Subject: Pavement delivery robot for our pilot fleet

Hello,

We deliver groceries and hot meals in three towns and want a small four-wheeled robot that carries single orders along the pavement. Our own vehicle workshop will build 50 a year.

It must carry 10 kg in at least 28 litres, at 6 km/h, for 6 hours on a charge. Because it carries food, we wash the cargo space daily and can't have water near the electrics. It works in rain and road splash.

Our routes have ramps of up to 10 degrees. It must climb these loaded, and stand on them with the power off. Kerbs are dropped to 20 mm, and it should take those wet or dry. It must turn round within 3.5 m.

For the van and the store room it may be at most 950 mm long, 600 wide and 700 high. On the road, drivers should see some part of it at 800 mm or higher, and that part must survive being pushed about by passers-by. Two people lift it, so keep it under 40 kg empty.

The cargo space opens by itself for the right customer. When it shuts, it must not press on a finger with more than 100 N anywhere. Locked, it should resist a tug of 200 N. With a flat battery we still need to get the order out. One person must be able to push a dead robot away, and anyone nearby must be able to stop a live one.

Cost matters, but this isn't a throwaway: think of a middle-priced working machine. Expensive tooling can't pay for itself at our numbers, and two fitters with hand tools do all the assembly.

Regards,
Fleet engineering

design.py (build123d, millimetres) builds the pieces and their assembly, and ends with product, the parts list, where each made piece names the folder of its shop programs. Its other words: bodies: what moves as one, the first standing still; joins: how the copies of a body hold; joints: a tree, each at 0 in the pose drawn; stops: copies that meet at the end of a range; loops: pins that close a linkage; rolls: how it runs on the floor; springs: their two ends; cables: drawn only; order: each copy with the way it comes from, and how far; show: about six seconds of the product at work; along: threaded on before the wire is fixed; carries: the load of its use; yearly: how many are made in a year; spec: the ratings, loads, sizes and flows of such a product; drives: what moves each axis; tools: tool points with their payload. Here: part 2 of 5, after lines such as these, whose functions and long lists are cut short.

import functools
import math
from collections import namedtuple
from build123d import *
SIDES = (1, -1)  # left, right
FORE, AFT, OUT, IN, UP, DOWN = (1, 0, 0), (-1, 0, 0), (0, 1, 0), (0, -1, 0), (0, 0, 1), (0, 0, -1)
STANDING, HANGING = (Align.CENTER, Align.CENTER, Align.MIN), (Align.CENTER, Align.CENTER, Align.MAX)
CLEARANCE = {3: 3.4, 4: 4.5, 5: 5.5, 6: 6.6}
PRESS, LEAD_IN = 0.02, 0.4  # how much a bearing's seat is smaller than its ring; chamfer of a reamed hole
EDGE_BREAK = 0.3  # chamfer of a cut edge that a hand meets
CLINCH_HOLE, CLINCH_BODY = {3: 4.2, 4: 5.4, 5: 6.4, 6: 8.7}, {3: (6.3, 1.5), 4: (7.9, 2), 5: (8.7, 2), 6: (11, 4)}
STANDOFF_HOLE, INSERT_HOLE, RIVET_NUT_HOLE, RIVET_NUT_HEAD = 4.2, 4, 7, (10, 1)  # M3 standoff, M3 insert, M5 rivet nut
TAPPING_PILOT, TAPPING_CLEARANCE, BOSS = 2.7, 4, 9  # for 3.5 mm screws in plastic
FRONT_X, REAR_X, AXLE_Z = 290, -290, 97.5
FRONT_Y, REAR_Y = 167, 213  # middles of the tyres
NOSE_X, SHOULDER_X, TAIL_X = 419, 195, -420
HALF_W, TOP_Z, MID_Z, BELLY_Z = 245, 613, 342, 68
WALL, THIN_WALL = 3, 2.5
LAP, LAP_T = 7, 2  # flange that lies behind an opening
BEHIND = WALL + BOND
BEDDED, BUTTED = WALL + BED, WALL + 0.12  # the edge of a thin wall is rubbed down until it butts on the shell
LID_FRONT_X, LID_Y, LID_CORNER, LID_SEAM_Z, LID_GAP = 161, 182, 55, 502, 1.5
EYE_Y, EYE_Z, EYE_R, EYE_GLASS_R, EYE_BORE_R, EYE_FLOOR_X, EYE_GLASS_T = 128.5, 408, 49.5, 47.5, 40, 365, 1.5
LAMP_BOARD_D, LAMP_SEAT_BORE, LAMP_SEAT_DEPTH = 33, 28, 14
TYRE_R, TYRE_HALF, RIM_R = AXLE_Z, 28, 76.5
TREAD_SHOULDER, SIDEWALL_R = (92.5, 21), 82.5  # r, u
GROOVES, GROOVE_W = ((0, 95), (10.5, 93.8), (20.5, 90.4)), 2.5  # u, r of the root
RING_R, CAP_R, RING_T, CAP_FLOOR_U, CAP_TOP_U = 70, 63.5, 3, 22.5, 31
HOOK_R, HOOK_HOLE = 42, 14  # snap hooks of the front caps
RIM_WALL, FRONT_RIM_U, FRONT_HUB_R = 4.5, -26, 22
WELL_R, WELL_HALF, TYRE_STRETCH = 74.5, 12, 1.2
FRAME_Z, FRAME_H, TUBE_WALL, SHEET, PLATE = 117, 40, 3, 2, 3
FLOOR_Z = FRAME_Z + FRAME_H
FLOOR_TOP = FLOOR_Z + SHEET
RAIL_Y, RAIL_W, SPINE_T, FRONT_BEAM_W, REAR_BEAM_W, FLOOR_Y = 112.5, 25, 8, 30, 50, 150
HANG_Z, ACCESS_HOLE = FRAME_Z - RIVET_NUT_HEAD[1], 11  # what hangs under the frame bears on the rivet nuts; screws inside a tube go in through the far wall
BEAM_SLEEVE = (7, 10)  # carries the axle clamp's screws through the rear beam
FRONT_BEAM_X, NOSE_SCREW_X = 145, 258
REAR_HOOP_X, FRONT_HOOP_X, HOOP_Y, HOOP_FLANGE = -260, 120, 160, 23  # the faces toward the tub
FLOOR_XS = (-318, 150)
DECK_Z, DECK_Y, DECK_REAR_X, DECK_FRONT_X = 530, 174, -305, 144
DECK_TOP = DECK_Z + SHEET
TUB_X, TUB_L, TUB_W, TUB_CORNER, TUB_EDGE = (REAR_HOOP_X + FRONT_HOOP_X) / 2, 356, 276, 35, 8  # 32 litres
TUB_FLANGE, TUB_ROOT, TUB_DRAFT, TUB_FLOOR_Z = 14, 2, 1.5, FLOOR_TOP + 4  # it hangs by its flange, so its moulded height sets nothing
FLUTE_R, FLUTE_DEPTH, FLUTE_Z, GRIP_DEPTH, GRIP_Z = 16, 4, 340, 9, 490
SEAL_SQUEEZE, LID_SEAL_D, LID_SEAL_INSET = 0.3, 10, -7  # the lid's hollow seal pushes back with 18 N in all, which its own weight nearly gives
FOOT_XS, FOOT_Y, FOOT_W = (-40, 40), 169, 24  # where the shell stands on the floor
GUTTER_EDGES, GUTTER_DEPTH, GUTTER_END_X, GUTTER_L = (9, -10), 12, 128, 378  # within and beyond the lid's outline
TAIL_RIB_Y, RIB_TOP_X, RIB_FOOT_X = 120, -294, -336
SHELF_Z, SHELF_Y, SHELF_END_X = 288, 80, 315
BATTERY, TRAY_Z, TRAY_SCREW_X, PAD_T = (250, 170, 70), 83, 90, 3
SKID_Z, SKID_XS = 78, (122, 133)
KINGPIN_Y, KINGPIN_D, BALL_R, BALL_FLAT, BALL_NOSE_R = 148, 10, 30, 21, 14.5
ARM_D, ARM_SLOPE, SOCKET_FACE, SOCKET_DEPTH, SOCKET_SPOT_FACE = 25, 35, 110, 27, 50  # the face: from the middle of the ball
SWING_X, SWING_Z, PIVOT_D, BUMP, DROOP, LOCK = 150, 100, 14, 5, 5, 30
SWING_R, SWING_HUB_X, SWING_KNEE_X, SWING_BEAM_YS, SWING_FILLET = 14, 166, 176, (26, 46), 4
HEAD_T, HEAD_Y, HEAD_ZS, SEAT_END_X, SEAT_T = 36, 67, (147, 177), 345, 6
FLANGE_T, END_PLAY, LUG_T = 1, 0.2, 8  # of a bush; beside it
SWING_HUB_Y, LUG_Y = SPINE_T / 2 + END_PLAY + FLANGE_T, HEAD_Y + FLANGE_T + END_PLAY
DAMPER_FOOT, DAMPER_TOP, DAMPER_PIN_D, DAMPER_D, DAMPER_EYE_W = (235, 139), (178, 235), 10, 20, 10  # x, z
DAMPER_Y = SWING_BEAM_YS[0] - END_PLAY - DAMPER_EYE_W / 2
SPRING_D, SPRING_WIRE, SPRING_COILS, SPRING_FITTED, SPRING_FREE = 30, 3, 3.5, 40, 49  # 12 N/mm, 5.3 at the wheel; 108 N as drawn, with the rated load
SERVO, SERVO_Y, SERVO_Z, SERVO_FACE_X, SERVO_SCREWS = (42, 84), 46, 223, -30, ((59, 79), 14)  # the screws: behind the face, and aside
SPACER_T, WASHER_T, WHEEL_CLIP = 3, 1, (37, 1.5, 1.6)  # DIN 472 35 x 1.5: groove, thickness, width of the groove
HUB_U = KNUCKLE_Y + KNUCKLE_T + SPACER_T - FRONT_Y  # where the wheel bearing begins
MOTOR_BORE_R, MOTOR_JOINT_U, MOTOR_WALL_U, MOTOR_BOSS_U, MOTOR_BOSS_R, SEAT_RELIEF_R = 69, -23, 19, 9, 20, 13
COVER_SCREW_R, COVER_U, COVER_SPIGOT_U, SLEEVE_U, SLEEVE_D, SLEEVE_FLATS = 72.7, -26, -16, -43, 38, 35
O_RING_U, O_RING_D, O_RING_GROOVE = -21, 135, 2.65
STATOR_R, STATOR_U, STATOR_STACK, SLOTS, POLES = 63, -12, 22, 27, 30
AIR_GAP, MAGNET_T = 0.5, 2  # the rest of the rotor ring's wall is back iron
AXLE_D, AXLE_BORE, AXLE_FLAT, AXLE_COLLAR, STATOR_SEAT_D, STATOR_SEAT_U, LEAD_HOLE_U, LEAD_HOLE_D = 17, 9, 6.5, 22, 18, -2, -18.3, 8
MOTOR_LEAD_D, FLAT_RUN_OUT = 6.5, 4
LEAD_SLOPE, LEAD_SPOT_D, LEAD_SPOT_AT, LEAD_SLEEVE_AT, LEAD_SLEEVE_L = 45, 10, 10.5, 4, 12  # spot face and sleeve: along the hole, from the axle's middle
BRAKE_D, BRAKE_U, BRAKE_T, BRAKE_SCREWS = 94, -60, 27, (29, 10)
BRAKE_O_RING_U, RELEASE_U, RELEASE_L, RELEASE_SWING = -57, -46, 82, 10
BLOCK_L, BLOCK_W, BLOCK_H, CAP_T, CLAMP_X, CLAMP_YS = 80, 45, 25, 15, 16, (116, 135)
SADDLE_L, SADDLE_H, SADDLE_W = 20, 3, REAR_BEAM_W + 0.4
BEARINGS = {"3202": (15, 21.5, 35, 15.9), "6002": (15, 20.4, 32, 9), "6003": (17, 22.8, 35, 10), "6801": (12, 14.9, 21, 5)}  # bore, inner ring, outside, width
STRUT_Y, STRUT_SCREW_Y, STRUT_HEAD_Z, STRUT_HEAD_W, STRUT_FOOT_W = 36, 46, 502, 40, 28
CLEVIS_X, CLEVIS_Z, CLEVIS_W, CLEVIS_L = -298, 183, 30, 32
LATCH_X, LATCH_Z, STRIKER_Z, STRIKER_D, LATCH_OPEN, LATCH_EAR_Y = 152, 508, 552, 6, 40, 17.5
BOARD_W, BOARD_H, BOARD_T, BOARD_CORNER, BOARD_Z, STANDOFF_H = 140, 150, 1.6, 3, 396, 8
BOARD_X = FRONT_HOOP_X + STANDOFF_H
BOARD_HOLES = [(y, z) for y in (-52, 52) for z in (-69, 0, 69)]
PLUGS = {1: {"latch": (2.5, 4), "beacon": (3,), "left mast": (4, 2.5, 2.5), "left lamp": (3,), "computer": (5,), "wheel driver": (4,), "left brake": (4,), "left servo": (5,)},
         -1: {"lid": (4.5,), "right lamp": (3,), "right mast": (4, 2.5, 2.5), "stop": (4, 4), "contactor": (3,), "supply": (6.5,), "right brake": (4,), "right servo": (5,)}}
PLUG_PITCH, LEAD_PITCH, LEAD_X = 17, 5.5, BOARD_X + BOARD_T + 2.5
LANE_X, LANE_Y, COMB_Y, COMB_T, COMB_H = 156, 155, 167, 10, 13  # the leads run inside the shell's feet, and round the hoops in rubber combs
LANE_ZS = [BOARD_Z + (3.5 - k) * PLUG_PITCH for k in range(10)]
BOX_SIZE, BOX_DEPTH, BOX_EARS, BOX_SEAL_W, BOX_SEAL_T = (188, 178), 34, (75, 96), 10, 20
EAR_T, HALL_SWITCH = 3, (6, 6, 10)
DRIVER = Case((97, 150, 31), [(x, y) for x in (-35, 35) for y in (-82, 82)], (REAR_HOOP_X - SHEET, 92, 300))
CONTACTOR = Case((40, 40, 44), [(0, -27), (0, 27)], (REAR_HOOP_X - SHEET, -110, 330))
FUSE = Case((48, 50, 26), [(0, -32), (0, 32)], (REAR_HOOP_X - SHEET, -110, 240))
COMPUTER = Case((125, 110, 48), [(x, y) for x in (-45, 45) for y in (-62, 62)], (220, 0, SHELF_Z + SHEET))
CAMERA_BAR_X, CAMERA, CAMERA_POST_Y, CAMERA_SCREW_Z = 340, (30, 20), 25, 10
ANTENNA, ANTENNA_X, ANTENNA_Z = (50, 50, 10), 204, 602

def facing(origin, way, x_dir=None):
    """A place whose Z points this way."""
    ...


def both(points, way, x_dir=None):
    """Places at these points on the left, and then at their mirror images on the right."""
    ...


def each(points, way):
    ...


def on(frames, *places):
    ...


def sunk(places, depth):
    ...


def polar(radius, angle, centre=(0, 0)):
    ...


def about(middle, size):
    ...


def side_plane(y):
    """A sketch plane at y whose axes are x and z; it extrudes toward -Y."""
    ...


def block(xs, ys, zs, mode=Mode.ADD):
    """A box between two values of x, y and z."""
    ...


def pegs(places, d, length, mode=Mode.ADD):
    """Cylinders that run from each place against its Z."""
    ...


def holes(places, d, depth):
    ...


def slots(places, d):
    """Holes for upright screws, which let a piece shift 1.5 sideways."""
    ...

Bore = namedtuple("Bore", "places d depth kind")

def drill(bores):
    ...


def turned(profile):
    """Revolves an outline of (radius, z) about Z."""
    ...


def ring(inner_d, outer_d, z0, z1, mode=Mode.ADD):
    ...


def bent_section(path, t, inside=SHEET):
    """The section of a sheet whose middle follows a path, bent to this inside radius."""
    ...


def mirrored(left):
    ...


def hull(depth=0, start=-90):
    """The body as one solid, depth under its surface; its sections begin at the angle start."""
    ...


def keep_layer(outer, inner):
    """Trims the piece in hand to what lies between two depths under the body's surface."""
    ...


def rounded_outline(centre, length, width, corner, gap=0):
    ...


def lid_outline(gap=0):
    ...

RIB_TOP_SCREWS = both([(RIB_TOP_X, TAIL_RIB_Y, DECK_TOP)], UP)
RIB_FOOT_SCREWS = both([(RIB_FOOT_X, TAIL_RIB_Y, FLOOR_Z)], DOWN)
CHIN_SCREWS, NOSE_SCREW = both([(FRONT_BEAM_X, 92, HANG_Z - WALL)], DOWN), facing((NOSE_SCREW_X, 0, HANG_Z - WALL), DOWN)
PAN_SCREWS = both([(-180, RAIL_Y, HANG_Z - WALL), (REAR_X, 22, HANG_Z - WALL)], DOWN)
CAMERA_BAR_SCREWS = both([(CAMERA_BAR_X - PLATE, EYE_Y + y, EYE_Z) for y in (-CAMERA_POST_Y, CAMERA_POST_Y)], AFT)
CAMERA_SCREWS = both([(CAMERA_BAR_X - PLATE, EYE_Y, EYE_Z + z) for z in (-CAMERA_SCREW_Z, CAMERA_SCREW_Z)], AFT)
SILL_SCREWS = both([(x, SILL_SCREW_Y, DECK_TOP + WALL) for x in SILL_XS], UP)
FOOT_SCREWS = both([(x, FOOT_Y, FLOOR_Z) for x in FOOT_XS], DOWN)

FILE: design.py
def make_front_gutter():
    """Follows the roof under the lid's front seam, and empties into both sills. Its pad holds the antenna under the plastic roof."""
    inner, outer = GUTTER_EDGES
    with BuildPart() as gutter:
        for gaps, layer in (((inner - 1, outer + 1), (GUTTER_DEPTH, GUTTER_DEPTH + 1.5)), ((inner, inner - 1.5), (BEDDED + LAP_T, GUTTER_DEPTH + 2)),
                            ((outer + 1.5, outer), (BUTTED, GUTTER_DEPTH + 2)), ((outer + 1, outer - LAP), (BEDDED, BEDDED + LAP_T))):
            with BuildPart():
                with BuildSketch(Plane.XY.offset(DECK_TOP)):
                    add(lid_outline(gaps[1]))
                    add(lid_outline(gaps[0]), mode=Mode.SUBTRACT)
                    with Locations((GUTTER_END_X, 0)):
                        Rectangle(HALF_W, GUTTER_L, align=(Align.MIN, Align.CENTER), mode=Mode.INTERSECT)
                extrude(amount=TOP_Z - DECK_TOP)
                keep_layer(*layer)
        with BuildPart():
            block((LID_FRONT_X - outer + 3, ANTENNA_X + ANTENNA[0] / 2), about(0, ANTENNA[1]), (ANTENNA_Z, TOP_Z))
            add(hull(BEDDED + 1), mode=Mode.INTERSECT)
        with BuildPart():
            for side in SIDES:
                block((LID_FRONT_X - outer - 1, ANTENNA_X + ANTENNA[0] / 2 - 1), about(side * 20, 4), (ANTENNA_Z + 0.5, TOP_Z))
            add(hull(BUTTED), mode=Mode.INTERSECT)
    return gutter.part


def make_shell_foot():
    """Bonded to the flank where its section is constant; about x = 0."""
    with BuildPart() as foot:
        block((-FOOT_W / 2, FOOT_W / 2), (FOOT_Y, HALF_W), (FLOOR_TOP + 0.5, FLOOR_TOP + 36))
        keep_layer(BEDDED, BEDDED + LAP_T)
        with BuildPart():
            block((-FOOT_W / 2, FOOT_W / 2), (FOOT_Y - 6, HALF_W), (FLOOR_TOP, FLOOR_TOP + WALL))
            with BuildSketch(Plane.YZ):
                Polygon((FOOT_Y, FLOOR_TOP), (HALF_W, FLOOR_TOP), (HALF_W, FLOOR_TOP + 35), (FOOT_Y, FLOOR_TOP + 14), align=None)
            extrude(amount=2, both=True)
            pegs([facing((0, FOOT_Y, FLOOR_TOP), DOWN)], BOSS + 1, 15)
            add(hull(BEHIND), mode=Mode.INTERSECT)
        holes([facing((0, FOOT_Y, FLOOR_TOP), DOWN)], TAPPING_PILOT, 13)
    return foot.part


# ======== Frame and sheet metal

def upright(points, z, way=UP):
    return each([(x, y, z) for x, y in points], way)


def across(points, x, way):
    return each([(x, y, z) for y, z in points], way)


def unit_place(unit, way):
    return facing(unit.at, way, FORE if way == UP else OUT)


def unit_screws(unit, way):
    return on([unit_place(unit, way)], *[Pos(x, y, EAR_T) for x, y in unit.holes])


CLAMP_NUTS = both([(REAR_X + x, y, FLOOR_TOP + SHEET) for x in (-CLAMP_X, CLAMP_X) for y in CLAMP_YS], UP)
HOOP_SCREWS = both([(FRONT_HOOP_X + 20, y, FLOOR_Z - TUBE_WALL) for y in (40, 112)], DOWN)
CLEVIS_SCREWS = upright([(CLEVIS_X - 8, 0), (CLEVIS_X + 8, 0)], FLOOR_Z - TUBE_WALL, DOWN)
STRUT_SCREWS = both([(CLEVIS_X, STRUT_SCREW_Y, FLOOR_Z - TUBE_WALL)], DOWN)
TRAY_SCREWS = both([(x, RAIL_Y, HANG_Z - SHEET - PLATE) for x in (-TRAY_SCREW_X, TRAY_SCREW_X)], DOWN)
DECK_SCREWS = upright([(x, y) for x in (REAR_HOOP_X - 14, FRONT_HOOP_X + 14) for y in (-135, -60, 60, 135)], DECK_TOP)
SHELF_SCREWS = across([(y, SHELF_Z - 14) for y in (-60, 60)], FRONT_HOOP_X + 2 * SHEET, FORE)
SHELF_POST_SCREWS = upright([(FRONT_X - 1, 0), (FRONT_X + 10, 0)], SHELF_Z + SHEET)
BRACKET_SCREWS = both([(REAR_HOOP_X - SHEET - PLATE, STRUT_SCREW_Y, z) for z in about(STRUT_HEAD_Z, 22)], AFT)
LATCH_BRACKET_SCREWS = across([(LATCH_EAR_Y + y, LATCH_Z + z) for y, z in ((16, -15.5), (36, 8))], FRONT_HOOP_X + 2 * SHEET, FORE)
REAR_UNIT_SCREWS = [screw for unit in (DRIVER, CONTACTOR, FUSE) for screw in unit_screws(unit, AFT)]
COMPUTER_SCREWS = unit_screws(COMPUTER, UP)
BOARD_SCREWS = across([(y, BOARD_Z + z) for y, z in BOARD_HOLES], BOARD_X + BOARD_T, FORE)
BOX_SCREWS = across([(y * BOX_EARS[0], BOARD_Z + z * BOX_EARS[1]) for y in SIDES for z in SIDES], FRONT_HOOP_X + SHEET + EAR_T, FORE)

RAIL_XS = (REAR_X + REAR_BEAM_W / 2, FRONT_BEAM_X - FRONT_BEAM_W / 2)
FRONT_BEAM_Y = RAIL_Y + RAIL_W / 2


def under_frame(screws):
    return upright([(screw.position.X, screw.position.Y) for screw in screws], FRAME_Z, DOWN)


def rivet_nut_holes(places):
    return Bore(places, RIVET_NUT_HOLE, TUBE_WALL, "plain")


def inside_holes(screws, d):
    """For screws whose heads bear inside a tube, on its upper wall."""
    return [Bore(under_frame(screws), ACCESS_HOLE, TUBE_WALL, "plain"), Bore(screws, CLEARANCE[d], TUBE_WALL, "plain")]


RAIL_NUTS, BEAM_NUTS = under_frame(PAN_SCREWS[::2] + TRAY_SCREWS), (under_frame(PAN_SCREWS[1::2]), under_frame(CHIN_SCREWS))
RAIL_BORES = [rivet_nut_holes(upright([(nut.position.X, 0) for nut in RAIL_NUTS if nut.position.Y > 0], FRAME_Z, DOWN))]
REAR_BEAM_BORES = [Bore(under_frame(CLAMP_NUTS), BEAM_SLEEVE[1] + 0.2, FRAME_H, "plain"), rivet_nut_holes(BEAM_NUTS[0]), *inside_holes(CLEVIS_SCREWS + STRUT_SCREWS, 5)]
FRONT_BEAM_BORES = [rivet_nut_holes(BEAM_NUTS[1]), *inside_holes(HOOP_SCREWS, 5)]


def frame_tube(xs, ys, bores):
    """A length of box section, which runs along its longer side."""
    wall_x, wall_y = (0, TUBE_WALL) if xs[1] - xs[0] > ys[1] - ys[0] else (TUBE_WALL, 0)
    with BuildPart() as tube:
        block(xs, ys, (FRAME_Z, FLOOR_Z))
        block((xs[0] + wall_x, xs[1] - wall_x), (ys[0] + wall_y, ys[1] - wall_y), (FRAME_Z + TUBE_WALL, FLOOR_Z - TUBE_WALL), Mode.SUBTRACT)
        drill(bores)
    return tube.part


def make_rail():
    return frame_tube(RAIL_XS, about(0, RAIL_W), RAIL_BORES)


def make_rear_beam():
    return frame_tube(about(REAR_X, REAR_BEAM_W), (-FLOOR_Y, FLOOR_Y), REAR_BEAM_BORES)


def make_front_beam():
    return frame_tube(about(FRONT_BEAM_X, FRONT_BEAM_W), (-FRONT_BEAM_Y, FRONT_BEAM_Y), FRONT_BEAM_BORES)


def make_beam_sleeve():
    with BuildPart() as sleeve:
        ring(*BEAM_SLEEVE, -FRAME_H, 0)
    return sleeve.part


SWING, BEAM_FRONT_X = (SWING_X, SWING_Z), FRONT_BEAM_X + FRONT_BEAM_W / 2


def sideways(points, y):
    return each([(x, y, z) for x, z in points], OUT)


def add_pivot_eye(*front):
    """The outline of an eye under the front beam, which reaches up the beam's face and returns by these points."""
    with Locations(SWING):
        Circle(SWING_R)
    Polygon(polar(SWING_R, -50, SWING), *front, (BEAM_FRONT_X, FRAME_Z), (SWING_X - SWING_R, FRAME_Z), (SWING_X - SWING_R, SWING_Z), align=None)


LUG_BORES = [Bore(sideways([SWING], LUG_T / 2), PIVOT_D, LUG_T, "reamed")]
SPINE_BORES = [Bore(sideways([SWING], SPINE_T / 2), PIVOT_D, SPINE_T, "reamed"), Bore(sideways([DAMPER_TOP], SPINE_T / 2), DAMPER_PIN_D, SPINE_T, "reamed"),
               Bore(sunk(SHELF_POST_SCREWS, SHEET), 4, 8, "blind"), Bore(sunk([NOSE_SCREW], WALL), 4, 9, "blind")]


def make_lug():
    """Carries the outer end of the swing arms' pin; about y = 0."""
    with BuildPart() as lug:
        with BuildSketch(side_plane(LUG_T / 2)):
            add_pivot_eye((SWING_HUB_X, SWING_Z - 4), (SWING_HUB_X + 4, FRAME_Z), (SWING_HUB_X, FLOOR_Z - 6), (BEAM_FRONT_X, FLOOR_Z - 6))
        extrude(amount=LUG_T)
        drill(LUG_BORES)
    return lug.part


def make_spine():
    """A keel between the swing arms. Its post takes both dampers, its upper arm the shelf and its lower arm the chin."""
    post_x, nose_x, end_x = BEAM_FRONT_X + 34, NOSE_SCREW_X + 7, SHELF_POST_SCREWS[-1].position.X + 6
    with BuildPart() as spine:
        with BuildSketch(side_plane(SPINE_T / 2)):
            add_pivot_eye((post_x - 8, HANG_Z - 3), (nose_x - 20, HANG_Z), (nose_x, HANG_Z), (nose_x, HANG_Z + 15), (post_x + 6, HANG_Z + 13), (post_x, HANG_Z + 19),
                          (post_x - 4, DAMPER_TOP[1]), (post_x - 4, SHELF_Z - 26), (post_x + 4, SHELF_Z - 18), (end_x, SHELF_Z - 14), (end_x, SHELF_Z), (BEAM_FRONT_X + 12, SHELF_Z),
                          (BEAM_FRONT_X + 5, DAMPER_TOP[1]), (BEAM_FRONT_X, FLOOR_Z))
        extrude(amount=SPINE_T)
        drill(SPINE_BORES)
    return spine.part


def punch(places, d):
    """Holes through the sheet that these screws pass."""
    holes(sunk(places, -1), d, 12)


def make_floor():
    with BuildPart() as floor:
        with BuildSketch(Plane.XY.offset(FLOOR_Z)):
            with Locations((sum(FLOOR_XS) / 2, 0)):
                RectangleRounded(FLOOR_XS[1] - FLOOR_XS[0], 2 * FLOOR_Y, 5)
            with Locations(*[(x, 0) for x in FOOT_XS]):
                RectangleRounded(FOOT_W, 2 * (FOOT_Y + 8), 5)
            with Locations(*[(RIB_FOOT_X + 12, side * TAIL_RIB_Y) for side in SIDES]):
                RectangleRounded(38, 16, 5)
            with Locations((TUB_X, 0)):
                with GridLocations(135, 98, 2, 2):
                    RectangleRounded(115, 78, 15, mode=Mode.SUBTRACT)
        extrude(amount=SHEET)
        for screws, d in ((CLAMP_NUTS, CLEARANCE[6]), (HOOP_SCREWS + CLEVIS_SCREWS + STRUT_SCREWS, CLEARANCE[5]), (RIB_FOOT_SCREWS, TAPPING_CLEARANCE)):
            punch(screws, d)
        slots(FOOT_SCREWS, TAPPING_CLEARANCE)
    return floor.part


def add_hoop(face_x, foot_x, windows):
    """A bulkhead with four flanges on the side of foot_x. Windows: y, z, width, height."""
    way = math.copysign(1, foot_x - face_x)
    web, edge, half = face_x + way * SHEET / 2, face_x + way * HOOP_FLANGE, HOOP_Y - 2.5 * SHEET
    low, high, side = FLOOR_TOP + SHEET / 2, DECK_Z - SHEET / 2, HOOP_Y - SHEET / 2
    extrude(side_plane(0) * bent_section([(foot_x, low), (web, low), (web, high), (edge, high)], SHEET), amount=half, both=True)
    extrude(Plane.XY.offset(low + 12) * bent_section([(edge, -side), (web, -side), (web, side), (edge, side)], SHEET), amount=high - low - 24, dir=UP)
    for y, z, width, height in windows:
        extrude(Plane.YZ.offset(web) * rounded_outline((y, z), width, height, 14), amount=SHEET, both=True, mode=Mode.SUBTRACT)


def make_rear_hoop():
    with BuildPart() as hoop:
        add_hoop(REAR_HOOP_X, FLOOR_XS[0], ((-20, 290, 110, 200), (0, 440, 260, 56)))
        for screws, d in ((CLAMP_NUTS, CLINCH_HOLE[6]), (CLEVIS_SCREWS + STRUT_SCREWS, CLEARANCE[5]), (DECK_SCREWS[:4] + BRACKET_SCREWS + REAR_UNIT_SCREWS, CLINCH_HOLE[4])):
            punch(screws, d)
    return hoop.part


def make_front_hoop():
    with BuildPart() as hoop:
        add_hoop(FRONT_HOOP_X, FLOOR_XS[1], ((0, 217, 260, 70), (-122, 390, 40, 230), (122, 390, 40, 230)))
        for screws, d in ((HOOP_SCREWS, CLINCH_HOLE[5]), (BOARD_SCREWS, STANDOFF_HOLE), (DECK_SCREWS[4:] + SHELF_SCREWS + LATCH_BRACKET_SCREWS + BOX_SCREWS, CLINCH_HOLE[4])):
            punch(screws, d)
    return hoop.part


def tub_outline(gap=0):
    return rounded_outline((TUB_X, 0), TUB_L, TUB_W, TUB_CORNER, gap)


def make_deck():
    with BuildPart() as deck:
        with BuildSketch(Plane.XY.offset(DECK_Z)):
            edge = [(DECK_REAR_X, DECK_Y - 40), (DECK_REAR_X + 40, DECK_Y), (FRONT_HOOP_X, DECK_Y), (DECK_FRONT_X, FLOOR_Y)]
            Polygon(*[(x, -y) for x, y in edge], *edge[::-1], align=None)
            with Locations(*[(x, side * DECK_Y) for x in FOOT_XS for side in SIDES]):
                RectangleRounded(FOOT_W + 6, 2 * (DECK_Y - HOOP_Y), 3, mode=Mode.SUBTRACT)  # the shell's feet pass here
            add(tub_outline(-TUB_ROOT - 1), mode=Mode.SUBTRACT)
        extrude(amount=SHEET)
        for screws, d in ((DECK_SCREWS, CLEARANCE[4]), (SILL_SCREWS, CLINCH_HOLE[4]), (RIB_TOP_SCREWS, TAPPING_CLEARANCE)):
            punch(screws, d)
    return deck.part


def make_shelf():
    wall, top = FRONT_HOOP_X + 1.5 * SHEET, SHELF_Z + SHEET / 2
    with BuildPart() as shelf:
        extrude(side_plane(0) * bent_section([(wall, SHELF_Z - 23), (wall, top), (SHELF_END_X, top)], SHEET), amount=SHELF_Y, both=True)
        extrude(Plane.XY.offset(top) * rounded_outline((COMPUTER.at[0] - 15, 0), 110, 85, 14), amount=SHEET, both=True, mode=Mode.SUBTRACT)
        punch(SHELF_SCREWS + SHELF_POST_SCREWS, CLEARANCE[4])
        punch(COMPUTER_SCREWS, CLINCH_HOLE[4])
    return shelf.part


def make_battery_tray():
    """Hangs under the rails and shields the whole underside of the battery, with a lip at each end."""
    end, wall = (size / 2 + 0.5 + 1.5 * SHEET for size in BATTERY[:2])
    low, high, length = TRAY_Z + SHEET / 2, HANG_Z - SHEET / 2, end - 2 * SHEET
    with BuildPart() as tray:
        hat = [(-FRONT_BEAM_Y, high), (-wall, high), (-wall, low), (wall, low), (wall, high), (FRONT_BEAM_Y, high)]
        extrude(Plane.YZ * bent_section(hat, SHEET), amount=length, both=True)
        extrude(side_plane(0) * bent_section([(-end, low + 18), (-end, low), (end, low), (end, low + 18)], SHEET), amount=50, both=True)
        punch(TRAY_SCREWS, CLEARANCE[5])
    return tray.part


SKID_BORES = [Bore(TRAY_SCREWS[:2], CLEARANCE[5], PLATE, "plain")]


def make_skid():
    """Stands under a rail and reaches below the tray, so that a kerb's edge loads the frame and not the battery."""
    web, flange, (heel, toe) = RAIL_Y - (RAIL_W - PLATE) / 2, HANG_Z - SHEET - PLATE / 2, SKID_XS
    with BuildPart() as skid:
        extrude(Plane.YZ * bent_section([(RAIL_Y + 7, flange), (web, flange), (web, flange - 9)], PLATE, PLATE), amount=toe, both=True)
        with BuildSketch(side_plane(web + PLATE / 2)):
            edge = [(heel, SKID_Z), (toe, TRAY_Z + 3), (toe, flange - 9)]
            Polygon(*edge, *[(-x, z) for x, z in edge[::-1]], align=None)
        extrude(amount=PLATE)
        drill(SKID_BORES)
    return skid.part


def make_battery_pad():
    with BuildPart() as pad:
        extrude(rounded_outline((0, 0), 170, 20, 3), amount=PAD_T, dir=UP)
    return pad.part


@functools.cache
def tub_body(inset=0):
    """As it is moulded, shut by a cover that is cut away."""
    def wall(z, size):
        return size / 2 - (DECK_TOP - z) * math.tan(math.radians(TUB_DRAFT))

    flange = DECK_TOP + inset
    with BuildPart() as body:
        extrude(Plane.XY.offset(flange) * tub_outline(inset), amount=flange - TUB_FLOOR_Z - inset, dir=DOWN, taper=TUB_DRAFT)
        fillet(body.edges().group_by(Axis.Z)[0], TUB_EDGE - inset)
        extrude(Plane.XY.offset(flange) * tub_outline(inset - TUB_FLANGE - 2 * TUB_EDGE), amount=3 * TUB_EDGE - 2 * inset, dir=UP)
        edges = body.edges().filter_by_position(Axis.Z, flange - 0.01, flange + 0.01)
        fillet([edge for edge in edges if abs(edge.center().X - TUB_X) < TUB_L / 2 + 1 and abs(edge.center().Y) < TUB_W / 2 + 1], TUB_ROOT + inset)
        fillet(body.edges().group_by(Axis.Z)[-1] + body.faces().filter_by(Plane.XY).sort_by(Axis.Z)[1].outer_wire().edges(), TUB_EDGE - inset)
        flutes = both([(TUB_X + TUB_L, wall(FLUTE_Z, TUB_W) + FLUTE_R - FLUTE_DEPTH, FLUTE_Z)], FORE, OUT)
        for side in SIDES:  # the fingers lift it by the upper ones
            flutes += [facing((TUB_X + side * (wall(z, TUB_L) + FLUTE_R - depth), TUB_L, z), OUT, (side, 0, 0)) for z, depth in ((FLUTE_Z - 40, FLUTE_DEPTH), (GRIP_Z, GRIP_DEPTH))]
        holes([*flutes, facing((TUB_X, TUB_L, TUB_FLOOR_Z + FLUTE_DEPTH - FLUTE_R), OUT, DOWN)], 2 * (FLUTE_R + inset), 2 * TUB_L)
    return body.part


def make_tub():
    """It lifts out to be emptied and washed."""
    with BuildPart() as tub:
        add(tub_body())
        add(tub_body(WALL), mode=Mode.SUBTRACT)
        extrude(Plane.XY.offset(DECK_TOP + WALL + 1) * tub_outline(-TUB_FLANGE), amount=DECK_TOP, dir=DOWN, mode=Mode.INTERSECT)
    return tub.part


def make_lid_seal():
    with BuildPart() as seal:
        with BuildSketch():
            add(tub_outline(LID_SEAL_INSET - LID_SEAL_D / 2))
            add(tub_outline(LID_SEAL_INSET + LID_SEAL_D / 2), mode=Mode.SUBTRACT)
        extrude(amount=-LID_SEAL_D)
        fillet(seal.edges().group_by(Axis.Z)[0], 4)
    return seal.part


def make_camera_bar():
    with BuildPart() as bar:
        with BuildSketch(Plane.YZ.offset(CAMERA_BAR_X - PLATE)):
            with Locations((0, EYE_Z)):
                RectangleRounded(2 * (EYE_Y + CAMERA_POST_Y + 7), 2 * CAMERA_SCREW_Z + 12, 6)
                with GridLocations(2 * EYE_Y, 0, 2, 1):
                    Circle(5, mode=Mode.SUBTRACT)  # for the cameras' leads
                with GridLocations(95, 0, 2, 1):
                    SlotOverall(80, 14, mode=Mode.SUBTRACT)
        extrude(amount=PLATE)
        punch(CAMERA_BAR_SCREWS, TAPPING_CLEARANCE)
        punch(CAMERA_SCREWS, CLEARANCE[3])
    return bar.part


def make_control_board():
    with BuildPart() as board:
        extrude(rounded_outline((0, 0), BOARD_W, BOARD_H, BOARD_CORNER), amount=BOARD_T, dir=UP)
        holes(upright(BOARD_HOLES, BOARD_T), 3.2, BOARD_T)
    return board.part


def make_lamp_board():
    with BuildPart() as board:
        Cylinder(LAMP_BOARD_D / 2, BOARD_T, align=STANDING)
    return board.part


def plug_place(name, lead=None):
    """Where a plug, or one of its leads, lies on the control board: the side, and the height from the board's middle."""
    side = 1 if name in PLUGS[1] else -1
    aside = 0 if lead is None else ((len(PLUGS[side][name]) - 1) / 2 - lead) * LEAD_PITCH
    return side, LANE_ZS[list(PLUGS[side]).index(name)] - BOARD_Z + aside


def box_outline(gap=0):
    return rounded_outline((0, 0), *BOX_SIZE, BOX_SEAL_W + 3, gap)


def make_board_seal():
    """A strip of closed-cell foam above and below the board; Z points away from the hoop."""
    with BuildPart() as seal:
        Box(BOX_SIZE[0] - 2 * BOX_SEAL_W, BOX_SEAL_W, BOX_SEAL_T, align=STANDING)
    return seal.part


def lead_comb(side):
    """The foam wall beside the board. Each lead, with its plug on, is pressed down a slit into its hole, and the cover squeezes the slits shut."""
    with BuildPart() as comb:
        with BuildSketch(Plane.YZ.offset(side * (BOX_SIZE[0] - BOX_SEAL_W) / 2)):
            Rectangle(BOX_SIZE[1], BOX_SEAL_T, align=(Align.CENTER, Align.MIN))
            for name, leads in PLUGS[side].items():
                for k, d in enumerate(leads):
                    with Locations((plug_place(name, k)[1], LEAD_X - FRONT_HOOP_X - SHEET)):
                        Circle(d / 2, mode=Mode.SUBTRACT)
                        Rectangle(0.4, BOX_SEAL_T, align=(Align.CENTER, Align.MIN), mode=Mode.SUBTRACT)
        extrude(amount=BOX_SEAL_W / 2, both=True)
    return comb.part


def make_left_lead_comb():
    return lead_comb(1)


def make_right_lead_comb():
    return lead_comb(-1)


def make_board_cover():
    """Its feet stand on the hoop and set the seal's squeeze; the board's 3 W leave through the hoop."""
    rim, wall, ears = BOX_SEAL_T * (1 - SEAL_SQUEEZE), 1.5, [(x * BOX_EARS[0], y * BOX_EARS[1]) for x in SIDES for y in SIDES]
    with BuildPart() as cover:
        with BuildSketch():
            with GridLocations(2 * BOX_EARS[0], 0, 2, 1):
                SlotOverall(2 * BOX_EARS[1] + 12, 12, rotation=90)
        extrude(amount=BOX_DEPTH - 8)
        extrude(box_outline(-0.5), amount=rim, dir=UP, mode=Mode.SUBTRACT)
        extrude(Plane.XY.offset(rim) * box_outline(), amount=WALL)
        extrude(Plane.XY.offset(rim) * box_outline(BOX_SEAL_W - wall), amount=BOX_DEPTH - rim)
        extrude(box_outline(BOX_SEAL_W), amount=BOX_DEPTH - wall, dir=UP, mode=Mode.SUBTRACT)
        holes(upright(ears, BOX_DEPTH), 8.5, BOX_DEPTH - EAR_T)
        holes(upright(ears, EAR_T), CLEARANCE[4], EAR_T)
    return cover.part


def make_cable_comb():
    """Drawn flat, with its back on the X axis."""
    with BuildPart() as comb:
        with BuildSketch():
            Rectangle(len(LANE_ZS) * PLUG_PITCH, COMB_H, align=(Align.CENTER, Align.MIN))
            with Locations((0, COMB_Y - HOOP_Y)):
                with GridLocations(PLUG_PITCH, 0, len(LANE_ZS), 1):
                    Circle(3.25, mode=Mode.SUBTRACT)
                    Rectangle(2, COMB_H, align=(Align.CENTER, Align.MIN), mode=Mode.SUBTRACT)
        extrude(amount=COMB_T / 2, both=True)
    return comb.part


# ======== Wheels; Z is u

RIM_U, TYRE_BORE_R, RECESS_R = TYRE_HALF - 2, RIM_R - TYRE_STRETCH, RING_R + 0.1
FRONT_WHEELS, REAR_WHEELS = ([facing((x, side * y, AXLE_Z), (0, side, 0), (-side, 0, 0)) for side in SIDES] for x, y in ((FRONT_X, FRONT_Y), (REAR_X, REAR_Y)))
RIM_FACE = [(RIM_R, -WELL_HALF), (WELL_R, -WELL_HALF), (WELL_R, WELL_HALF), (RIM_R, WELL_HALF), (RIM_R, RIM_U - 1.5), (RIM_R - 1.5, RIM_U),
            (RECESS_R + EDGE_BREAK, RIM_U), (RECESS_R, RIM_U - EDGE_BREAK), (RECESS_R, CAP_FLOOR_U)]


def tyre_section():
    bead, (shoulder_r, shoulder_u) = TYRE_BORE_R, TREAD_SHOULDER
    with BuildSketch() as section:
        with BuildLine():
            ThreePointArc((shoulder_r, -shoulder_u), (TYRE_R, 0), (shoulder_r, shoulder_u))
            for side in SIDES:
                ThreePointArc((shoulder_r, side * shoulder_u), (SIDEWALL_R, side * TYRE_HALF), (bead, side * RIM_U))
            tongue = [(bead, RIM_U), (bead, WELL_HALF), (WELL_R - TYRE_STRETCH, WELL_HALF - 0.5)]
            Polyline(*tongue, *[(r, -u) for r, u in tongue[::-1]])
        make_face()
        with Locations(*{(root, side * u) for u, root in GROOVES for side in SIDES}):
            Polygon((0, -0.4 * GROOVE_W), (10, -GROOVE_W), (10, GROOVE_W), (0, 0.4 * GROOVE_W), align=None, mode=Mode.SUBTRACT)
        fillet(section.vertices().filter_by_position(Axis.X, SIDEWALL_R, TYRE_R), 0.6)
    return section.sketch


def make_tyre():
    with BuildPart() as tyre:
        revolve(Plane.XZ * tyre_section(), Axis.Z)
    return tyre.part


def make_reflector_ring():
    with BuildPart() as reflector:
        ring(2 * CAP_R + 0.4, 2 * RING_R - 0.2, 0, RING_T)
    return reflector.part


def add_hub_cap():
    """A shallow dome with a flat rim to lie on."""
    edge, wall = CAP_FLOOR_U + RING_T, 1.6
    with BuildSketch(Plane.XZ) as section:
        with BuildLine():
            Polyline((CAP_R, edge), (CAP_R, CAP_FLOOR_U), (CAP_R - 5, CAP_FLOOR_U), (CAP_R - 5, edge - 0.6))
            TangentArc((2, CAP_TOP_U - wall), (CAP_R - 5, edge - 0.6), tangent=(1, 0))
            Polyline((2, CAP_TOP_U - wall), (0, CAP_TOP_U - wall), (0, CAP_TOP_U), (2, CAP_TOP_U))
            TangentArc((2, CAP_TOP_U), (CAP_R, edge), tangent=(1, 0))
        make_face()
    revolve(section.sketch, Axis.Z)


def make_rear_hub_cap():
    with BuildPart() as cap:
        add_hub_cap()
    return cap.part


HOOK_HOLES = upright([polar(HOOK_R, 120 * k) for k in range(3)], CAP_FLOOR_U)


def make_front_hub_cap():
    back, catch = HOOK_R + HOOK_HOLE / 2 - 0.7, MOTOR_WALL_U - 0.1
    with BuildPart() as cap:
        add_hub_cap()
        with BuildSketch(Plane.XZ) as hook:
            Polygon((back - 1.2, CAP_TOP_U - 3.3), (back - 1.2, catch - 3), (back - 0.4, catch - 3), (back + 1.1, catch - 0.6), (back + 1.1, catch - 0.4), (back, catch),
                    (back, CAP_TOP_U - 3.5), align=None)
        for k in range(3):
            extrude(Rot(0, 0, 120 * k) * hook.sketch, amount=2.5, both=True)
    return cap.part


WHEEL_SEAT_R, CLIP_U, HUB_SHOULDER = (BEARINGS["3202"][2] - PRESS) / 2, HUB_U + BEARINGS["3202"][3], (15, HUB_U - 2.2)
FRONT_RIM = [(RIM_R - RIM_WALL, FRONT_RIM_U + EDGE_BREAK), (RIM_R - RIM_WALL + EDGE_BREAK, FRONT_RIM_U), (RIM_R - 0.5, FRONT_RIM_U), (RIM_R, FRONT_RIM_U + 0.5),
             *RIM_FACE, (FRONT_HUB_R, CAP_FLOOR_U), (FRONT_HUB_R, RIM_U),
             (WHEEL_SEAT_R + 0.5, RIM_U), (WHEEL_SEAT_R, RIM_U - 0.5), (WHEEL_SEAT_R, CLIP_U + WHEEL_CLIP[2]), (WHEEL_CLIP[0] / 2, CLIP_U + WHEEL_CLIP[2]), (WHEEL_CLIP[0] / 2, CLIP_U),
             (WHEEL_SEAT_R, CLIP_U), (WHEEL_SEAT_R, HUB_U), (HUB_SHOULDER[0], HUB_U), HUB_SHOULDER, (FRONT_HUB_R, HUB_SHOULDER[1]), (FRONT_HUB_R, MOTOR_WALL_U), (RIM_R - RIM_WALL, MOTOR_WALL_U)]


def make_front_rim():
    with BuildPart() as rim:
        turned(FRONT_RIM)
        holes(HOOK_HOLES, HOOK_HOLE, CAP_FLOOR_U - MOTOR_WALL_U)
    return rim.part


# ======== Hub motors

COVER_SCREWS = upright([polar(COVER_SCREW_R, 60 * k) for k in range(6)], COVER_U, DOWN)
MOTOR_RIM_BORES = [Bore(sunk(COVER_SCREWS, MOTOR_JOINT_U - COVER_U), 3, 7, "blind")]
MAGNET_END_U, OUTER_SEAT_R, OUTER_SEAT_U = STATOR_U + STATOR_STACK, (BEARINGS["6002"][2] - PRESS) / 2, MOTOR_BOSS_U + BEARINGS["6002"][3]
MOTOR_RIM = [(MOTOR_BORE_R + 0.8, MOTOR_JOINT_U), (RIM_R - 0.5, MOTOR_JOINT_U), (RIM_R, MOTOR_JOINT_U + 0.5), *RIM_FACE, (0, CAP_FLOOR_U), (0, MOTOR_WALL_U),
             (SEAT_RELIEF_R, MOTOR_WALL_U), (SEAT_RELIEF_R, OUTER_SEAT_U), (OUTER_SEAT_R, OUTER_SEAT_U), (OUTER_SEAT_R, MOTOR_BOSS_U + 0.4), (OUTER_SEAT_R + 0.4, MOTOR_BOSS_U),
             (MOTOR_BOSS_R, MOTOR_BOSS_U), (MOTOR_BOSS_R, MOTOR_WALL_U), (MOTOR_BORE_R - 2, MOTOR_WALL_U), (MOTOR_BORE_R - 2, MAGNET_END_U), (MOTOR_BORE_R, MAGNET_END_U),
             (MOTOR_BORE_R, MOTOR_JOINT_U + 0.8)]


def make_motor_rim():
    with BuildPart() as rim:
        turned(MOTOR_RIM)
        drill(MOTOR_RIM_BORES)
    return rim.part

COVER_BORES = [Bore(COVER_SCREWS, CLEARANCE[3], MOTOR_JOINT_U - COVER_U, "plain")]
SPIGOT_R, INNER_SEAT_R, AXLE_SEAL, SLEEVE_ROOT_U = MOTOR_BORE_R - 0.04, (BEARINGS["6003"][2] - PRESS) / 2, (AXLE_D, 30, 7), COVER_U - 5.5
MOTOR_COVER = [(AXLE_SEAL[1] / 2 + 0.5, SLEEVE_U), (SLEEVE_D / 2 - 0.5, SLEEVE_U), (SLEEVE_D / 2, SLEEVE_U + 0.5), (SLEEVE_D / 2, SLEEVE_ROOT_U), (INNER_SEAT_R + 5, SLEEVE_ROOT_U),
               (INNER_SEAT_R + 5, COVER_U), (RIM_R, COVER_U), (RIM_R, MOTOR_JOINT_U), (SPIGOT_R, MOTOR_JOINT_U),
               (SPIGOT_R, O_RING_U), (O_RING_D / 2, O_RING_U), (O_RING_D / 2, O_RING_U + O_RING_GROOVE), (SPIGOT_R, O_RING_U + O_RING_GROOVE),
               (SPIGOT_R, COVER_SPIGOT_U - 0.5), (SPIGOT_R - 0.5, COVER_SPIGOT_U), (SPIGOT_R - 4, COVER_SPIGOT_U), (SPIGOT_R - 4, MOTOR_JOINT_U),
               (INNER_SEAT_R + 4, MOTOR_JOINT_U), (INNER_SEAT_R + 4, COVER_SPIGOT_U), (INNER_SEAT_R + 0.4, COVER_SPIGOT_U), (INNER_SEAT_R, COVER_SPIGOT_U - 0.4), (INNER_SEAT_R, COVER_U),
               (AXLE_SEAL[1] / 2 - 0.8, COVER_U), (AXLE_SEAL[1] / 2 - 0.8, SLEEVE_U + AXLE_SEAL[2] + 0.5), (AXLE_SEAL[1] / 2, SLEEVE_U + AXLE_SEAL[2] + 0.5), (AXLE_SEAL[1] / 2, SLEEVE_U + 0.5)]


def make_motor_cover():
    with BuildPart() as cover:
        turned(MOTOR_COVER)
        for side in SIDES:  # flats that drive the brake disc
            block(about(0, SLEEVE_D), (side * SLEEVE_FLATS / 2, side * SLEEVE_D), (SLEEVE_U, SLEEVE_ROOT_U), Mode.SUBTRACT)
        drill(COVER_BORES)
    return cover.part


AXLE_END_U, AXLE_BORE_END = BRAKE_U - BLOCK_W, LEAD_HOLE_U + 3
CAP_US = about(sum(CLAMP_YS) / 2 - REAR_Y, 35)
FLAT_END_U = CAP_US[1] + 0.5
LEAD_WAY = Vector(0, *polar(1, 90 - LEAD_SLOPE))
LEAD_HOLE = facing(Vector(0, 0, LEAD_HOLE_U) + LEAD_WAY * LEAD_SPOT_AT, LEAD_WAY)
LEAD_HOLE_DEPTH = LEAD_SPOT_AT - 1
REAR_AXLE = [(AXLE_BORE / 2, AXLE_END_U), (AXLE_D / 2 - 1, AXLE_END_U), (AXLE_D / 2, AXLE_END_U + 1), (AXLE_D / 2, COVER_SPIGOT_U), (AXLE_COLLAR / 2, COVER_SPIGOT_U),
             (AXLE_COLLAR / 2, STATOR_SEAT_U), (STATOR_SEAT_D / 2, STATOR_SEAT_U), (STATOR_SEAT_D / 2, MOTOR_BOSS_U - 0.4), (STATOR_SEAT_D / 2 - 0.4, MOTOR_BOSS_U),
             (BEARINGS["6002"][0] / 2, MOTOR_BOSS_U), (BEARINGS["6002"][0] / 2, OUTER_SEAT_U - 0.5), (BEARINGS["6002"][0] / 2 - 0.5, OUTER_SEAT_U), (0, OUTER_SEAT_U),
             (0, AXLE_BORE_END + 1.6), (AXLE_BORE / 2, AXLE_BORE_END)]


def make_rear_axle():
    """Of quenched and tempered bar; the stator's seat is knurled. The flat runs out in a radius, well inside the block. The lead's hole starts on a spot face."""
    with BuildPart() as axle:
        turned(REAR_AXLE)
        flat = rounded_outline((-AXLE_FLAT - AXLE_D / 2, FLAT_END_U - BLOCK_W / 2), AXLE_D, BLOCK_W + 2 * FLAT_RUN_OUT, FLAT_RUN_OUT)
        extrude(Plane.YZ * flat, amount=AXLE_D, both=True, mode=Mode.SUBTRACT)
        holes(sunk([LEAD_HOLE], -LEAD_SPOT_D), LEAD_SPOT_D, LEAD_SPOT_D)
        drill([Bore([LEAD_HOLE], LEAD_HOLE_D, LEAD_HOLE_DEPTH, "pocket")])
    return axle.part


CLAMP_HOLES = [(x, y - REAR_Y) for x in (-CLAMP_X, CLAMP_X) for y in CLAMP_YS]  # x, u
BRAKE_HOLES = [(side * BRAKE_SCREWS[0], BRAKE_SCREWS[1]) for side in SIDES]
BLOCK_TOP = FRAME_Z - AXLE_Z
BLOCK_BORES = [Bore(each([(x, BLOCK_TOP, u) for x, u in CLAMP_HOLES], OUT), CLEARANCE[6], BLOCK_H, "plain")]
CLAMP_SCREWS = each([(x, -AXLE_FLAT - CAP_T, u) for x, u in CLAMP_HOLES], IN)
CAP_BORES = [Bore(CLAMP_SCREWS, CLEARANCE[6], CAP_T, "plain")]


def make_axle_block():
    """Its bore is open below, where the cap presses on the axle's flat. Two lips saddle the beam and set the wheel square."""
    with BuildPart() as axle_block:
        block(about(0, BLOCK_L), (BLOCK_TOP - BLOCK_H, BLOCK_TOP), (AXLE_END_U, BRAKE_U))
        with BuildSketch(Plane.XY.offset(BRAKE_U - SADDLE_L)):
            lip, top = SADDLE_W / 2, BLOCK_TOP + SADDLE_H
            Polygon((lip, BLOCK_TOP), (BLOCK_L / 2, BLOCK_TOP), (BLOCK_L / 2, top), (lip + 1, top), (lip, top - 1), align=None)
            mirror(about=Plane.YZ)
        extrude(amount=SADDLE_L, dir=UP)
        holes([Pos(0, 0, BRAKE_U)], AXLE_D + 0.03, BLOCK_W)
        holes(upright(BRAKE_HOLES, BRAKE_U), CLEARANCE[5], BLOCK_W)
        drill(BLOCK_BORES)
    return axle_block.part


def make_axle_cap():
    with BuildPart() as cap:
        block(about(0, 2 * CLAMP_X + 18), (-AXLE_FLAT - CAP_T, -AXLE_FLAT), CAP_US)
        drill(CAP_BORES)
    return cap.part


STATOR_YOKE_R, STATOR_WEB_U = 44, 3


@functools.cache
def make_stator_core():
    with BuildPart() as core:
        with BuildSketch(Plane.XY.offset(STATOR_U)):
            Circle(STATOR_R)
            with PolarLocations(STATOR_R, SLOTS, start_angle=180 / SLOTS):
                Rectangle(6, 2.5, mode=Mode.SUBTRACT)
            Circle(STATOR_R - 2, mode=Mode.SUBTRACT)
            with PolarLocations((STATOR_R + STATOR_YOKE_R) / 2 - 1, SLOTS):
                Rectangle(STATOR_R - STATOR_YOKE_R + 1, 5.5)
            Circle(STATOR_YOKE_R)
            Circle(STATOR_YOKE_R - 5, mode=Mode.SUBTRACT)
        extrude(amount=STATOR_STACK)
        ring(STATOR_SEAT_D, 2 * STATOR_YOKE_R - 8, STATOR_WEB_U, STATOR_WEB_U + 3)
        ring(STATOR_SEAT_D, AXLE_COLLAR, STATOR_SEAT_U, 0)
        ring(STATOR_SEAT_D, STATOR_SEAT_D + 8, 0, MOTOR_BOSS_U - 1)
        ring(STATOR_SEAT_D - 0.04, STATOR_SEAT_D + 1, STATOR_SEAT_U, MOTOR_BOSS_U - 1)
    return core.part


def make_stator_windings():
    inner, outer = STATOR_YOKE_R + 1, STATOR_R - 3
    with BuildPart() as windings:
        with Locations((0, 0, STATOR_U + STATOR_STACK / 2)):
            with PolarLocations((inner + outer) / 2, SLOTS):
                Box(outer - inner, 10, STATOR_STACK + 9)
                Box(outer - inner, 5.5, STATOR_STACK, mode=Mode.SUBTRACT)
        ring(2 * inner + 2, 2 * inner + 8, STATOR_U - 5.5, STATOR_U - 3)  # the phase leads
    return windings.part


def make_hall_board():
    with BuildPart() as board:
        ring(2 * STATOR_YOKE_R - 14, 2 * STATOR_R - 2, STATOR_U - 7.1, STATOR_U - 5.5)
        block(about(0, 60), (25, STATOR_R), (COVER_U, 0), Mode.INTERSECT)
    return board.part


def make_magnet_ring():
    with BuildPart() as magnets:
        ring(2 * (STATOR_R + AIR_GAP), 2 * MOTOR_BORE_R - 0.1, STATOR_U, MAGNET_END_U)
        with Locations((0, 0, STATOR_U)):
            with PolarLocations(STATOR_R + AIR_GAP, POLES):
                Box(2 * MAGNET_T, 1, STATOR_STACK, align=STANDING, mode=Mode.SUBTRACT)
    return magnets.part


BRAKE_DISC_US = (SLEEVE_U + 1, BRAKE_U + BRAKE_T - 3)
BRAKE_BORES = [Bore(upright(BRAKE_HOLES, BRAKE_U, DOWN), 5, 11, "tapped")]


def make_brake_body():
    with BuildPart() as body:
        ring(AXLE_D + 0.3, BRAKE_D, BRAKE_U, BRAKE_U + BRAKE_T)
        ring(AXLE_D, AXLE_D + 3.2, *about(BRAKE_O_RING_U, O_RING_GROOVE), Mode.SUBTRACT)
        holes(both([(0, BRAKE_D / 2, RELEASE_U)], OUT), 6.1, 5)
        holes([Pos(0, 0, BRAKE_U + BRAKE_T)], SLEEVE_D + 8, BRAKE_U + BRAKE_T - SLEEVE_U + 1)
        ring(SLEEVE_D, BRAKE_D - 12, BRAKE_DISC_US[0] - 0.1, BRAKE_DISC_US[1] + 0.1, Mode.SUBTRACT)
        drill(BRAKE_BORES)
    return body.part


def make_brake_disc():
    with BuildPart() as disc:
        with BuildSketch(Plane.XY.offset(BRAKE_DISC_US[0])):
            Circle(BRAKE_D / 2 - 6.2)
            with BuildSketch(mode=Mode.SUBTRACT):
                Circle(SLEEVE_D / 2 + 0.05)
                Rectangle(BRAKE_D, SLEEVE_FLATS + 0.1, mode=Mode.INTERSECT)
        extrude(amount=BRAKE_DISC_US[1] - BRAKE_DISC_US[0])
    return disc.part


def make_brake_lever():
    """The brake's hand release: a yoke on two pins, with X toward its knob. Pushed inward it latches, and the robot can be wheeled away."""
    with BuildPart() as lever:
        ring(BRAKE_D + 3, BRAKE_D + 8, -5, 5)
        block((-BRAKE_D, -6), about(0, 2 * BRAKE_D), (-5, 5), Mode.SUBTRACT)
        pegs(both([(0, BRAKE_D / 2 + 2.5, 0)], OUT), 6, 7)
        pegs([facing((RELEASE_L, 0, 0), FORE)], 6, RELEASE_L - BRAKE_D / 2 - 2)
        with Locations((RELEASE_L, 0, 0)):
            Sphere(8)
    return lever.part


def make_brake_seal():
    """A V-ring on the motor cover's boss, whose lip runs on the brake's face."""
    r, face = INNER_SEAT_R + 4.8, BRAKE_U + BRAKE_T
    with BuildPart() as seal:
        turned([(r - 0.4, COVER_U), (r + 5, COVER_U), (r + 5, COVER_U - 3.3), (r + 1.6, COVER_U - 3.8), (r + 5, face + 0.5), (r + 4.6, face - 0.2), (r - 0.4, COVER_U - 5)])
    return seal.part


# ======== Front corners. Knuckle, shield and plate lie about the point where kingpin and axle cross

CORNERS = [Location((FRONT_X, side * KINGPIN_Y, AXLE_Z), (0, 0, 90 - 90 * side)) for side in SIDES]
ARM_TILT = (90 - ARM_SLOPE, 0, 0)
KINGPIN_SEAT_D, KINGPIN_SEAT_W, BALL_BORE, SPOT_FACE_R = BEARINGS["6801"][2] - PRESS, BEARINGS["6801"][3], 18, 22
ARM_NECK = math.sqrt(BALL_R ** 2 - (ARM_D / 2) ** 2)
ARM_L, ARM_PIN_AT, SHANK_R = SOCKET_FACE + SOCKET_DEPTH, SOCKET_FACE + 16, ARM_D / 2 - 0.02
ARM_SHANK = [(SHANK_R, ARM_NECK), (SHANK_R, ARM_L - 1), (SHANK_R - 1, ARM_L), (0, ARM_L)]
ARM_BORES = [Bore([facing((ARM_D / 2, 0, ARM_PIN_AT), FORE)], 5, ARM_D, "plain")]


def ball_nose_outline():
    """What is left of the ball, seen along the kingpin; its flanks stop the knuckle 3 degrees past full lock."""
    flank = [polar(BALL_NOSE_R, 90 - LOCK), polar(2 * BALL_R, -LOCK, polar(BALL_NOSE_R, 90 - LOCK))]
    flank.append((flank[1][0], -ARM_L))
    with BuildSketch() as outline:
        Polygon(*flank[::-1], *[(-x, y) for x, y in flank], align=None)
        Circle(BALL_NOSE_R)
    return outline.sketch


def make_arm():
    """Z runs from the middle of the ball into the swing arm."""
    kingpin = Rot(*ARM_TILT).inverse()
    ends = on([kingpin], Pos(0, 0, BALL_FLAT), Location((0, 0, -BALL_FLAT), (180, 0, 0)))
    with BuildPart() as arm:
        with BuildSketch(Plane.XZ):
            with BuildLine():
                ThreePointArc((ARM_D / 2, -ARM_NECK), (BALL_R, 0), ARM_SHANK[0])
                Polyline(*ARM_SHANK, (0, -ARM_NECK), (ARM_D / 2, -ARM_NECK))
            make_face()
        revolve(axis=Axis.Z)
        extrude(kingpin * ball_nose_outline(), amount=ARM_L, both=True, mode=Mode.INTERSECT)
        holes(sunk(ends, -BALL_R), 2 * SPOT_FACE_R, BALL_R)
        holes(ends, KINGPIN_SEAT_D, KINGPIN_SEAT_W)
        holes(ends[:1], BALL_BORE, 2 * BALL_FLAT)
        drill(ARM_BORES)
    return arm.part


def up_arm(distance):
    """The y and z of a point this far from the middle of the ball along the arm."""
    return polar(distance, 180 - ARM_SLOPE, (KINGPIN_Y, AXLE_Z))


HEAD_XS, SEAT_Z = about(FRONT_X, HEAD_T), SERVO_Z - SERVO[0] / 2
SOCKET = facing((FRONT_X, *up_arm(SOCKET_FACE)), (0, *polar(1, -ARM_SLOPE)))
SERVO_HOLES = [(behind, side * SERVO_SCREWS[1]) for behind in SERVO_SCREWS[0] for side in SIDES]
SEAT_SCREWS = both([(FRONT_X + SERVO_FACE_X + x, SERVO_Y + y, SEAT_Z - SEAT_T) for x, y in SERVO_HOLES], DOWN)
ARM_PINS, DAMPER_FEET = both([(HEAD_XS[1], *up_arm(ARM_PIN_AT))], FORE), both([(DAMPER_FOOT[0], SWING_BEAM_YS[0], DAMPER_FOOT[1])], IN)
SWING_BORES = [Bore(SEAT_SCREWS[:4], CLEARANCE[4], SEAT_T, "plain"), Bore(ARM_PINS[:1], 5, HEAD_T + 1, "pocket"),
               Bore(DAMPER_FEET[:1], DAMPER_PIN_D, SWING_BEAM_YS[1] - SWING_BEAM_YS[0], "reamed"), Bore(sideways([SWING], HEAD_Y), PIVOT_D + 2, HEAD_Y - SWING_HUB_Y, "reamed")]


def swing_arm_outline():
    """Seen from the side: hub, beam, head, and the seat of the servo."""
    low, high, (rear, front), under_seat = SWING_Z - SWING_R, SWING_Z + SWING_R, HEAD_XS, SEAT_Z - SEAT_T
    with BuildSketch() as outline:
        with BuildLine():
            Polyline((SWING_X, low), (SWING_KNEE_X, low), (rear, HEAD_ZS[0]), (front, HEAD_ZS[0]), (front, under_seat), (SEAT_END_X, under_seat), (SEAT_END_X, SEAT_Z),
                     (rear, SEAT_Z), (rear, HEAD_ZS[1]), (SWING_HUB_X, high), (SWING_X, high))
            ThreePointArc((SWING_X, high), (SWING_X - SWING_R, SWING_Z), (SWING_X, low))
        make_face()
        for corner, radius in (((SWING_KNEE_X, low), 30), ((rear, HEAD_ZS[0]), 12), ((front, under_seat), 6.5), ((rear, HEAD_ZS[1]), 12), ((SWING_HUB_X, high), 12)):
            fillet(outline.vertices().sort_by_distance(corner)[0], radius)
    return outline.sketch


@functools.cache
def make_left_swing_arm():
    inner, outer = SWING_BEAM_YS
    with BuildPart() as arm:
        extrude(side_plane(HEAD_Y) * swing_arm_outline(), amount=HEAD_Y - SWING_HUB_Y, dir=IN)
        for (x0, x1), y in (((SWING_HUB_X, NOSE_X), inner - 20), ((SWING_HUB_X, HEAD_XS[0]), outer + 20)):
            extrude(rounded_outline(((x0 + x1) / 2, y), x1 - x0, 40, SWING_FILLET), amount=SERVO_Z, dir=UP, mode=Mode.SUBTRACT)
        holes(sunk([SOCKET], -SOCKET_DEPTH), SOCKET_SPOT_FACE, SOCKET_DEPTH)
        drill([Bore([SOCKET], ARM_D, SOCKET_DEPTH, "reamed"), *SWING_BORES])
    return arm.part


def make_right_swing_arm():
    return mirrored(make_left_swing_arm())


def damper_length(swing):
    """Between its eyes, with the wheel raised by this angle."""
    foot = (Vector(DAMPER_FOOT) - Vector(SWING)).rotate(Axis.Z, swing) + Vector(SWING)
    return (Vector(DAMPER_TOP) - foot).length


# Along the damper, Z runs from the eye on the swing arm to the eye on the spine
DAMPERS = both([(DAMPER_FOOT[0], DAMPER_Y, DAMPER_FOOT[1])], (DAMPER_TOP[0] - DAMPER_FOOT[0], 0, DAMPER_TOP[1] - DAMPER_FOOT[1]), OUT)
DAMPER_L = damper_length(0)
DAMPER_IN, DAMPER_OUT = DAMPER_L - damper_length(BUMP), damper_length(-DROOP) - DAMPER_L
DAMPER_ROD_D, DAMPER_BOSS, BUFFER_L, SPRING_Z, DAMPER_TOP_W = 6, (17, 27), 10, 22, 2 * (DAMPER_Y - SPINE_T / 2 - END_PLAY)
DAMPER_MOUTH = DAMPER_BOSS[1] + BUFFER_L + DAMPER_IN
DAMPER_PISTON = DAMPER_MOUTH + 6 + DAMPER_OUT


def add_damper_eye(z, width):
    with Locations(Location((0, 0, z), (0, 90, 0))):
        Cylinder(DAMPER_PIN_D / 2 + 3, width)
        Cylinder(DAMPER_PIN_D / 2 + 0.03, width, mode=Mode.SUBTRACT)


def make_damper_case():
    r, rod, collar, gland = DAMPER_D / 2, DAMPER_ROD_D / 2 + 0.05, SPRING_Z + SPRING_FITTED, DAMPER_PISTON - DAMPER_OUT
    with BuildPart() as case:
        turned([(rod, DAMPER_MOUTH), (r, DAMPER_MOUTH), (r, collar - 3), (r + 1.7, collar - 3), (r + 1.7, collar), (SPRING_D / 2, collar), (SPRING_D / 2, collar + 3), (r, collar + 3),
                (r, DAMPER_L - 14), (5, DAMPER_L - 10), (5, DAMPER_L - 6), (0, DAMPER_L - 6), (0, DAMPER_L - 20), (r - 2, DAMPER_L - 20), (r - 2, gland), (rod, gland)])
        add_damper_eye(DAMPER_L, DAMPER_TOP_W)
    return case.part


def make_damper_rod():
    r, rod, (low, high) = DAMPER_D / 2, DAMPER_ROD_D / 2, DAMPER_BOSS
    with BuildPart() as part:
        turned([(0, 6), (4.5, 6), (4.5, low), (r, low), (r, high), (rod, high), (rod, DAMPER_PISTON), (r - 2.05, DAMPER_PISTON), (r - 2.05, DAMPER_PISTON + 6), (0, DAMPER_PISTON + 6)])
        add_damper_eye(0, DAMPER_EYE_W)
    return part.part


def make_spring_seat():
    """Screwed along the damper's rod end, it sets the ride height."""
    r = DAMPER_D / 2
    with BuildPart() as seat:
        turned([(r, -4), (SPRING_D / 2, -4), (SPRING_D / 2, 0), (r + 1.7, 0), (r + 1.7, 3), (r, 3)])
    return seat.part


def make_spring():
    with BuildPart() as spring:
        ring(SPRING_D - 2 * SPRING_WIRE, SPRING_D, 0, SPRING_FITTED)
    return spring.part
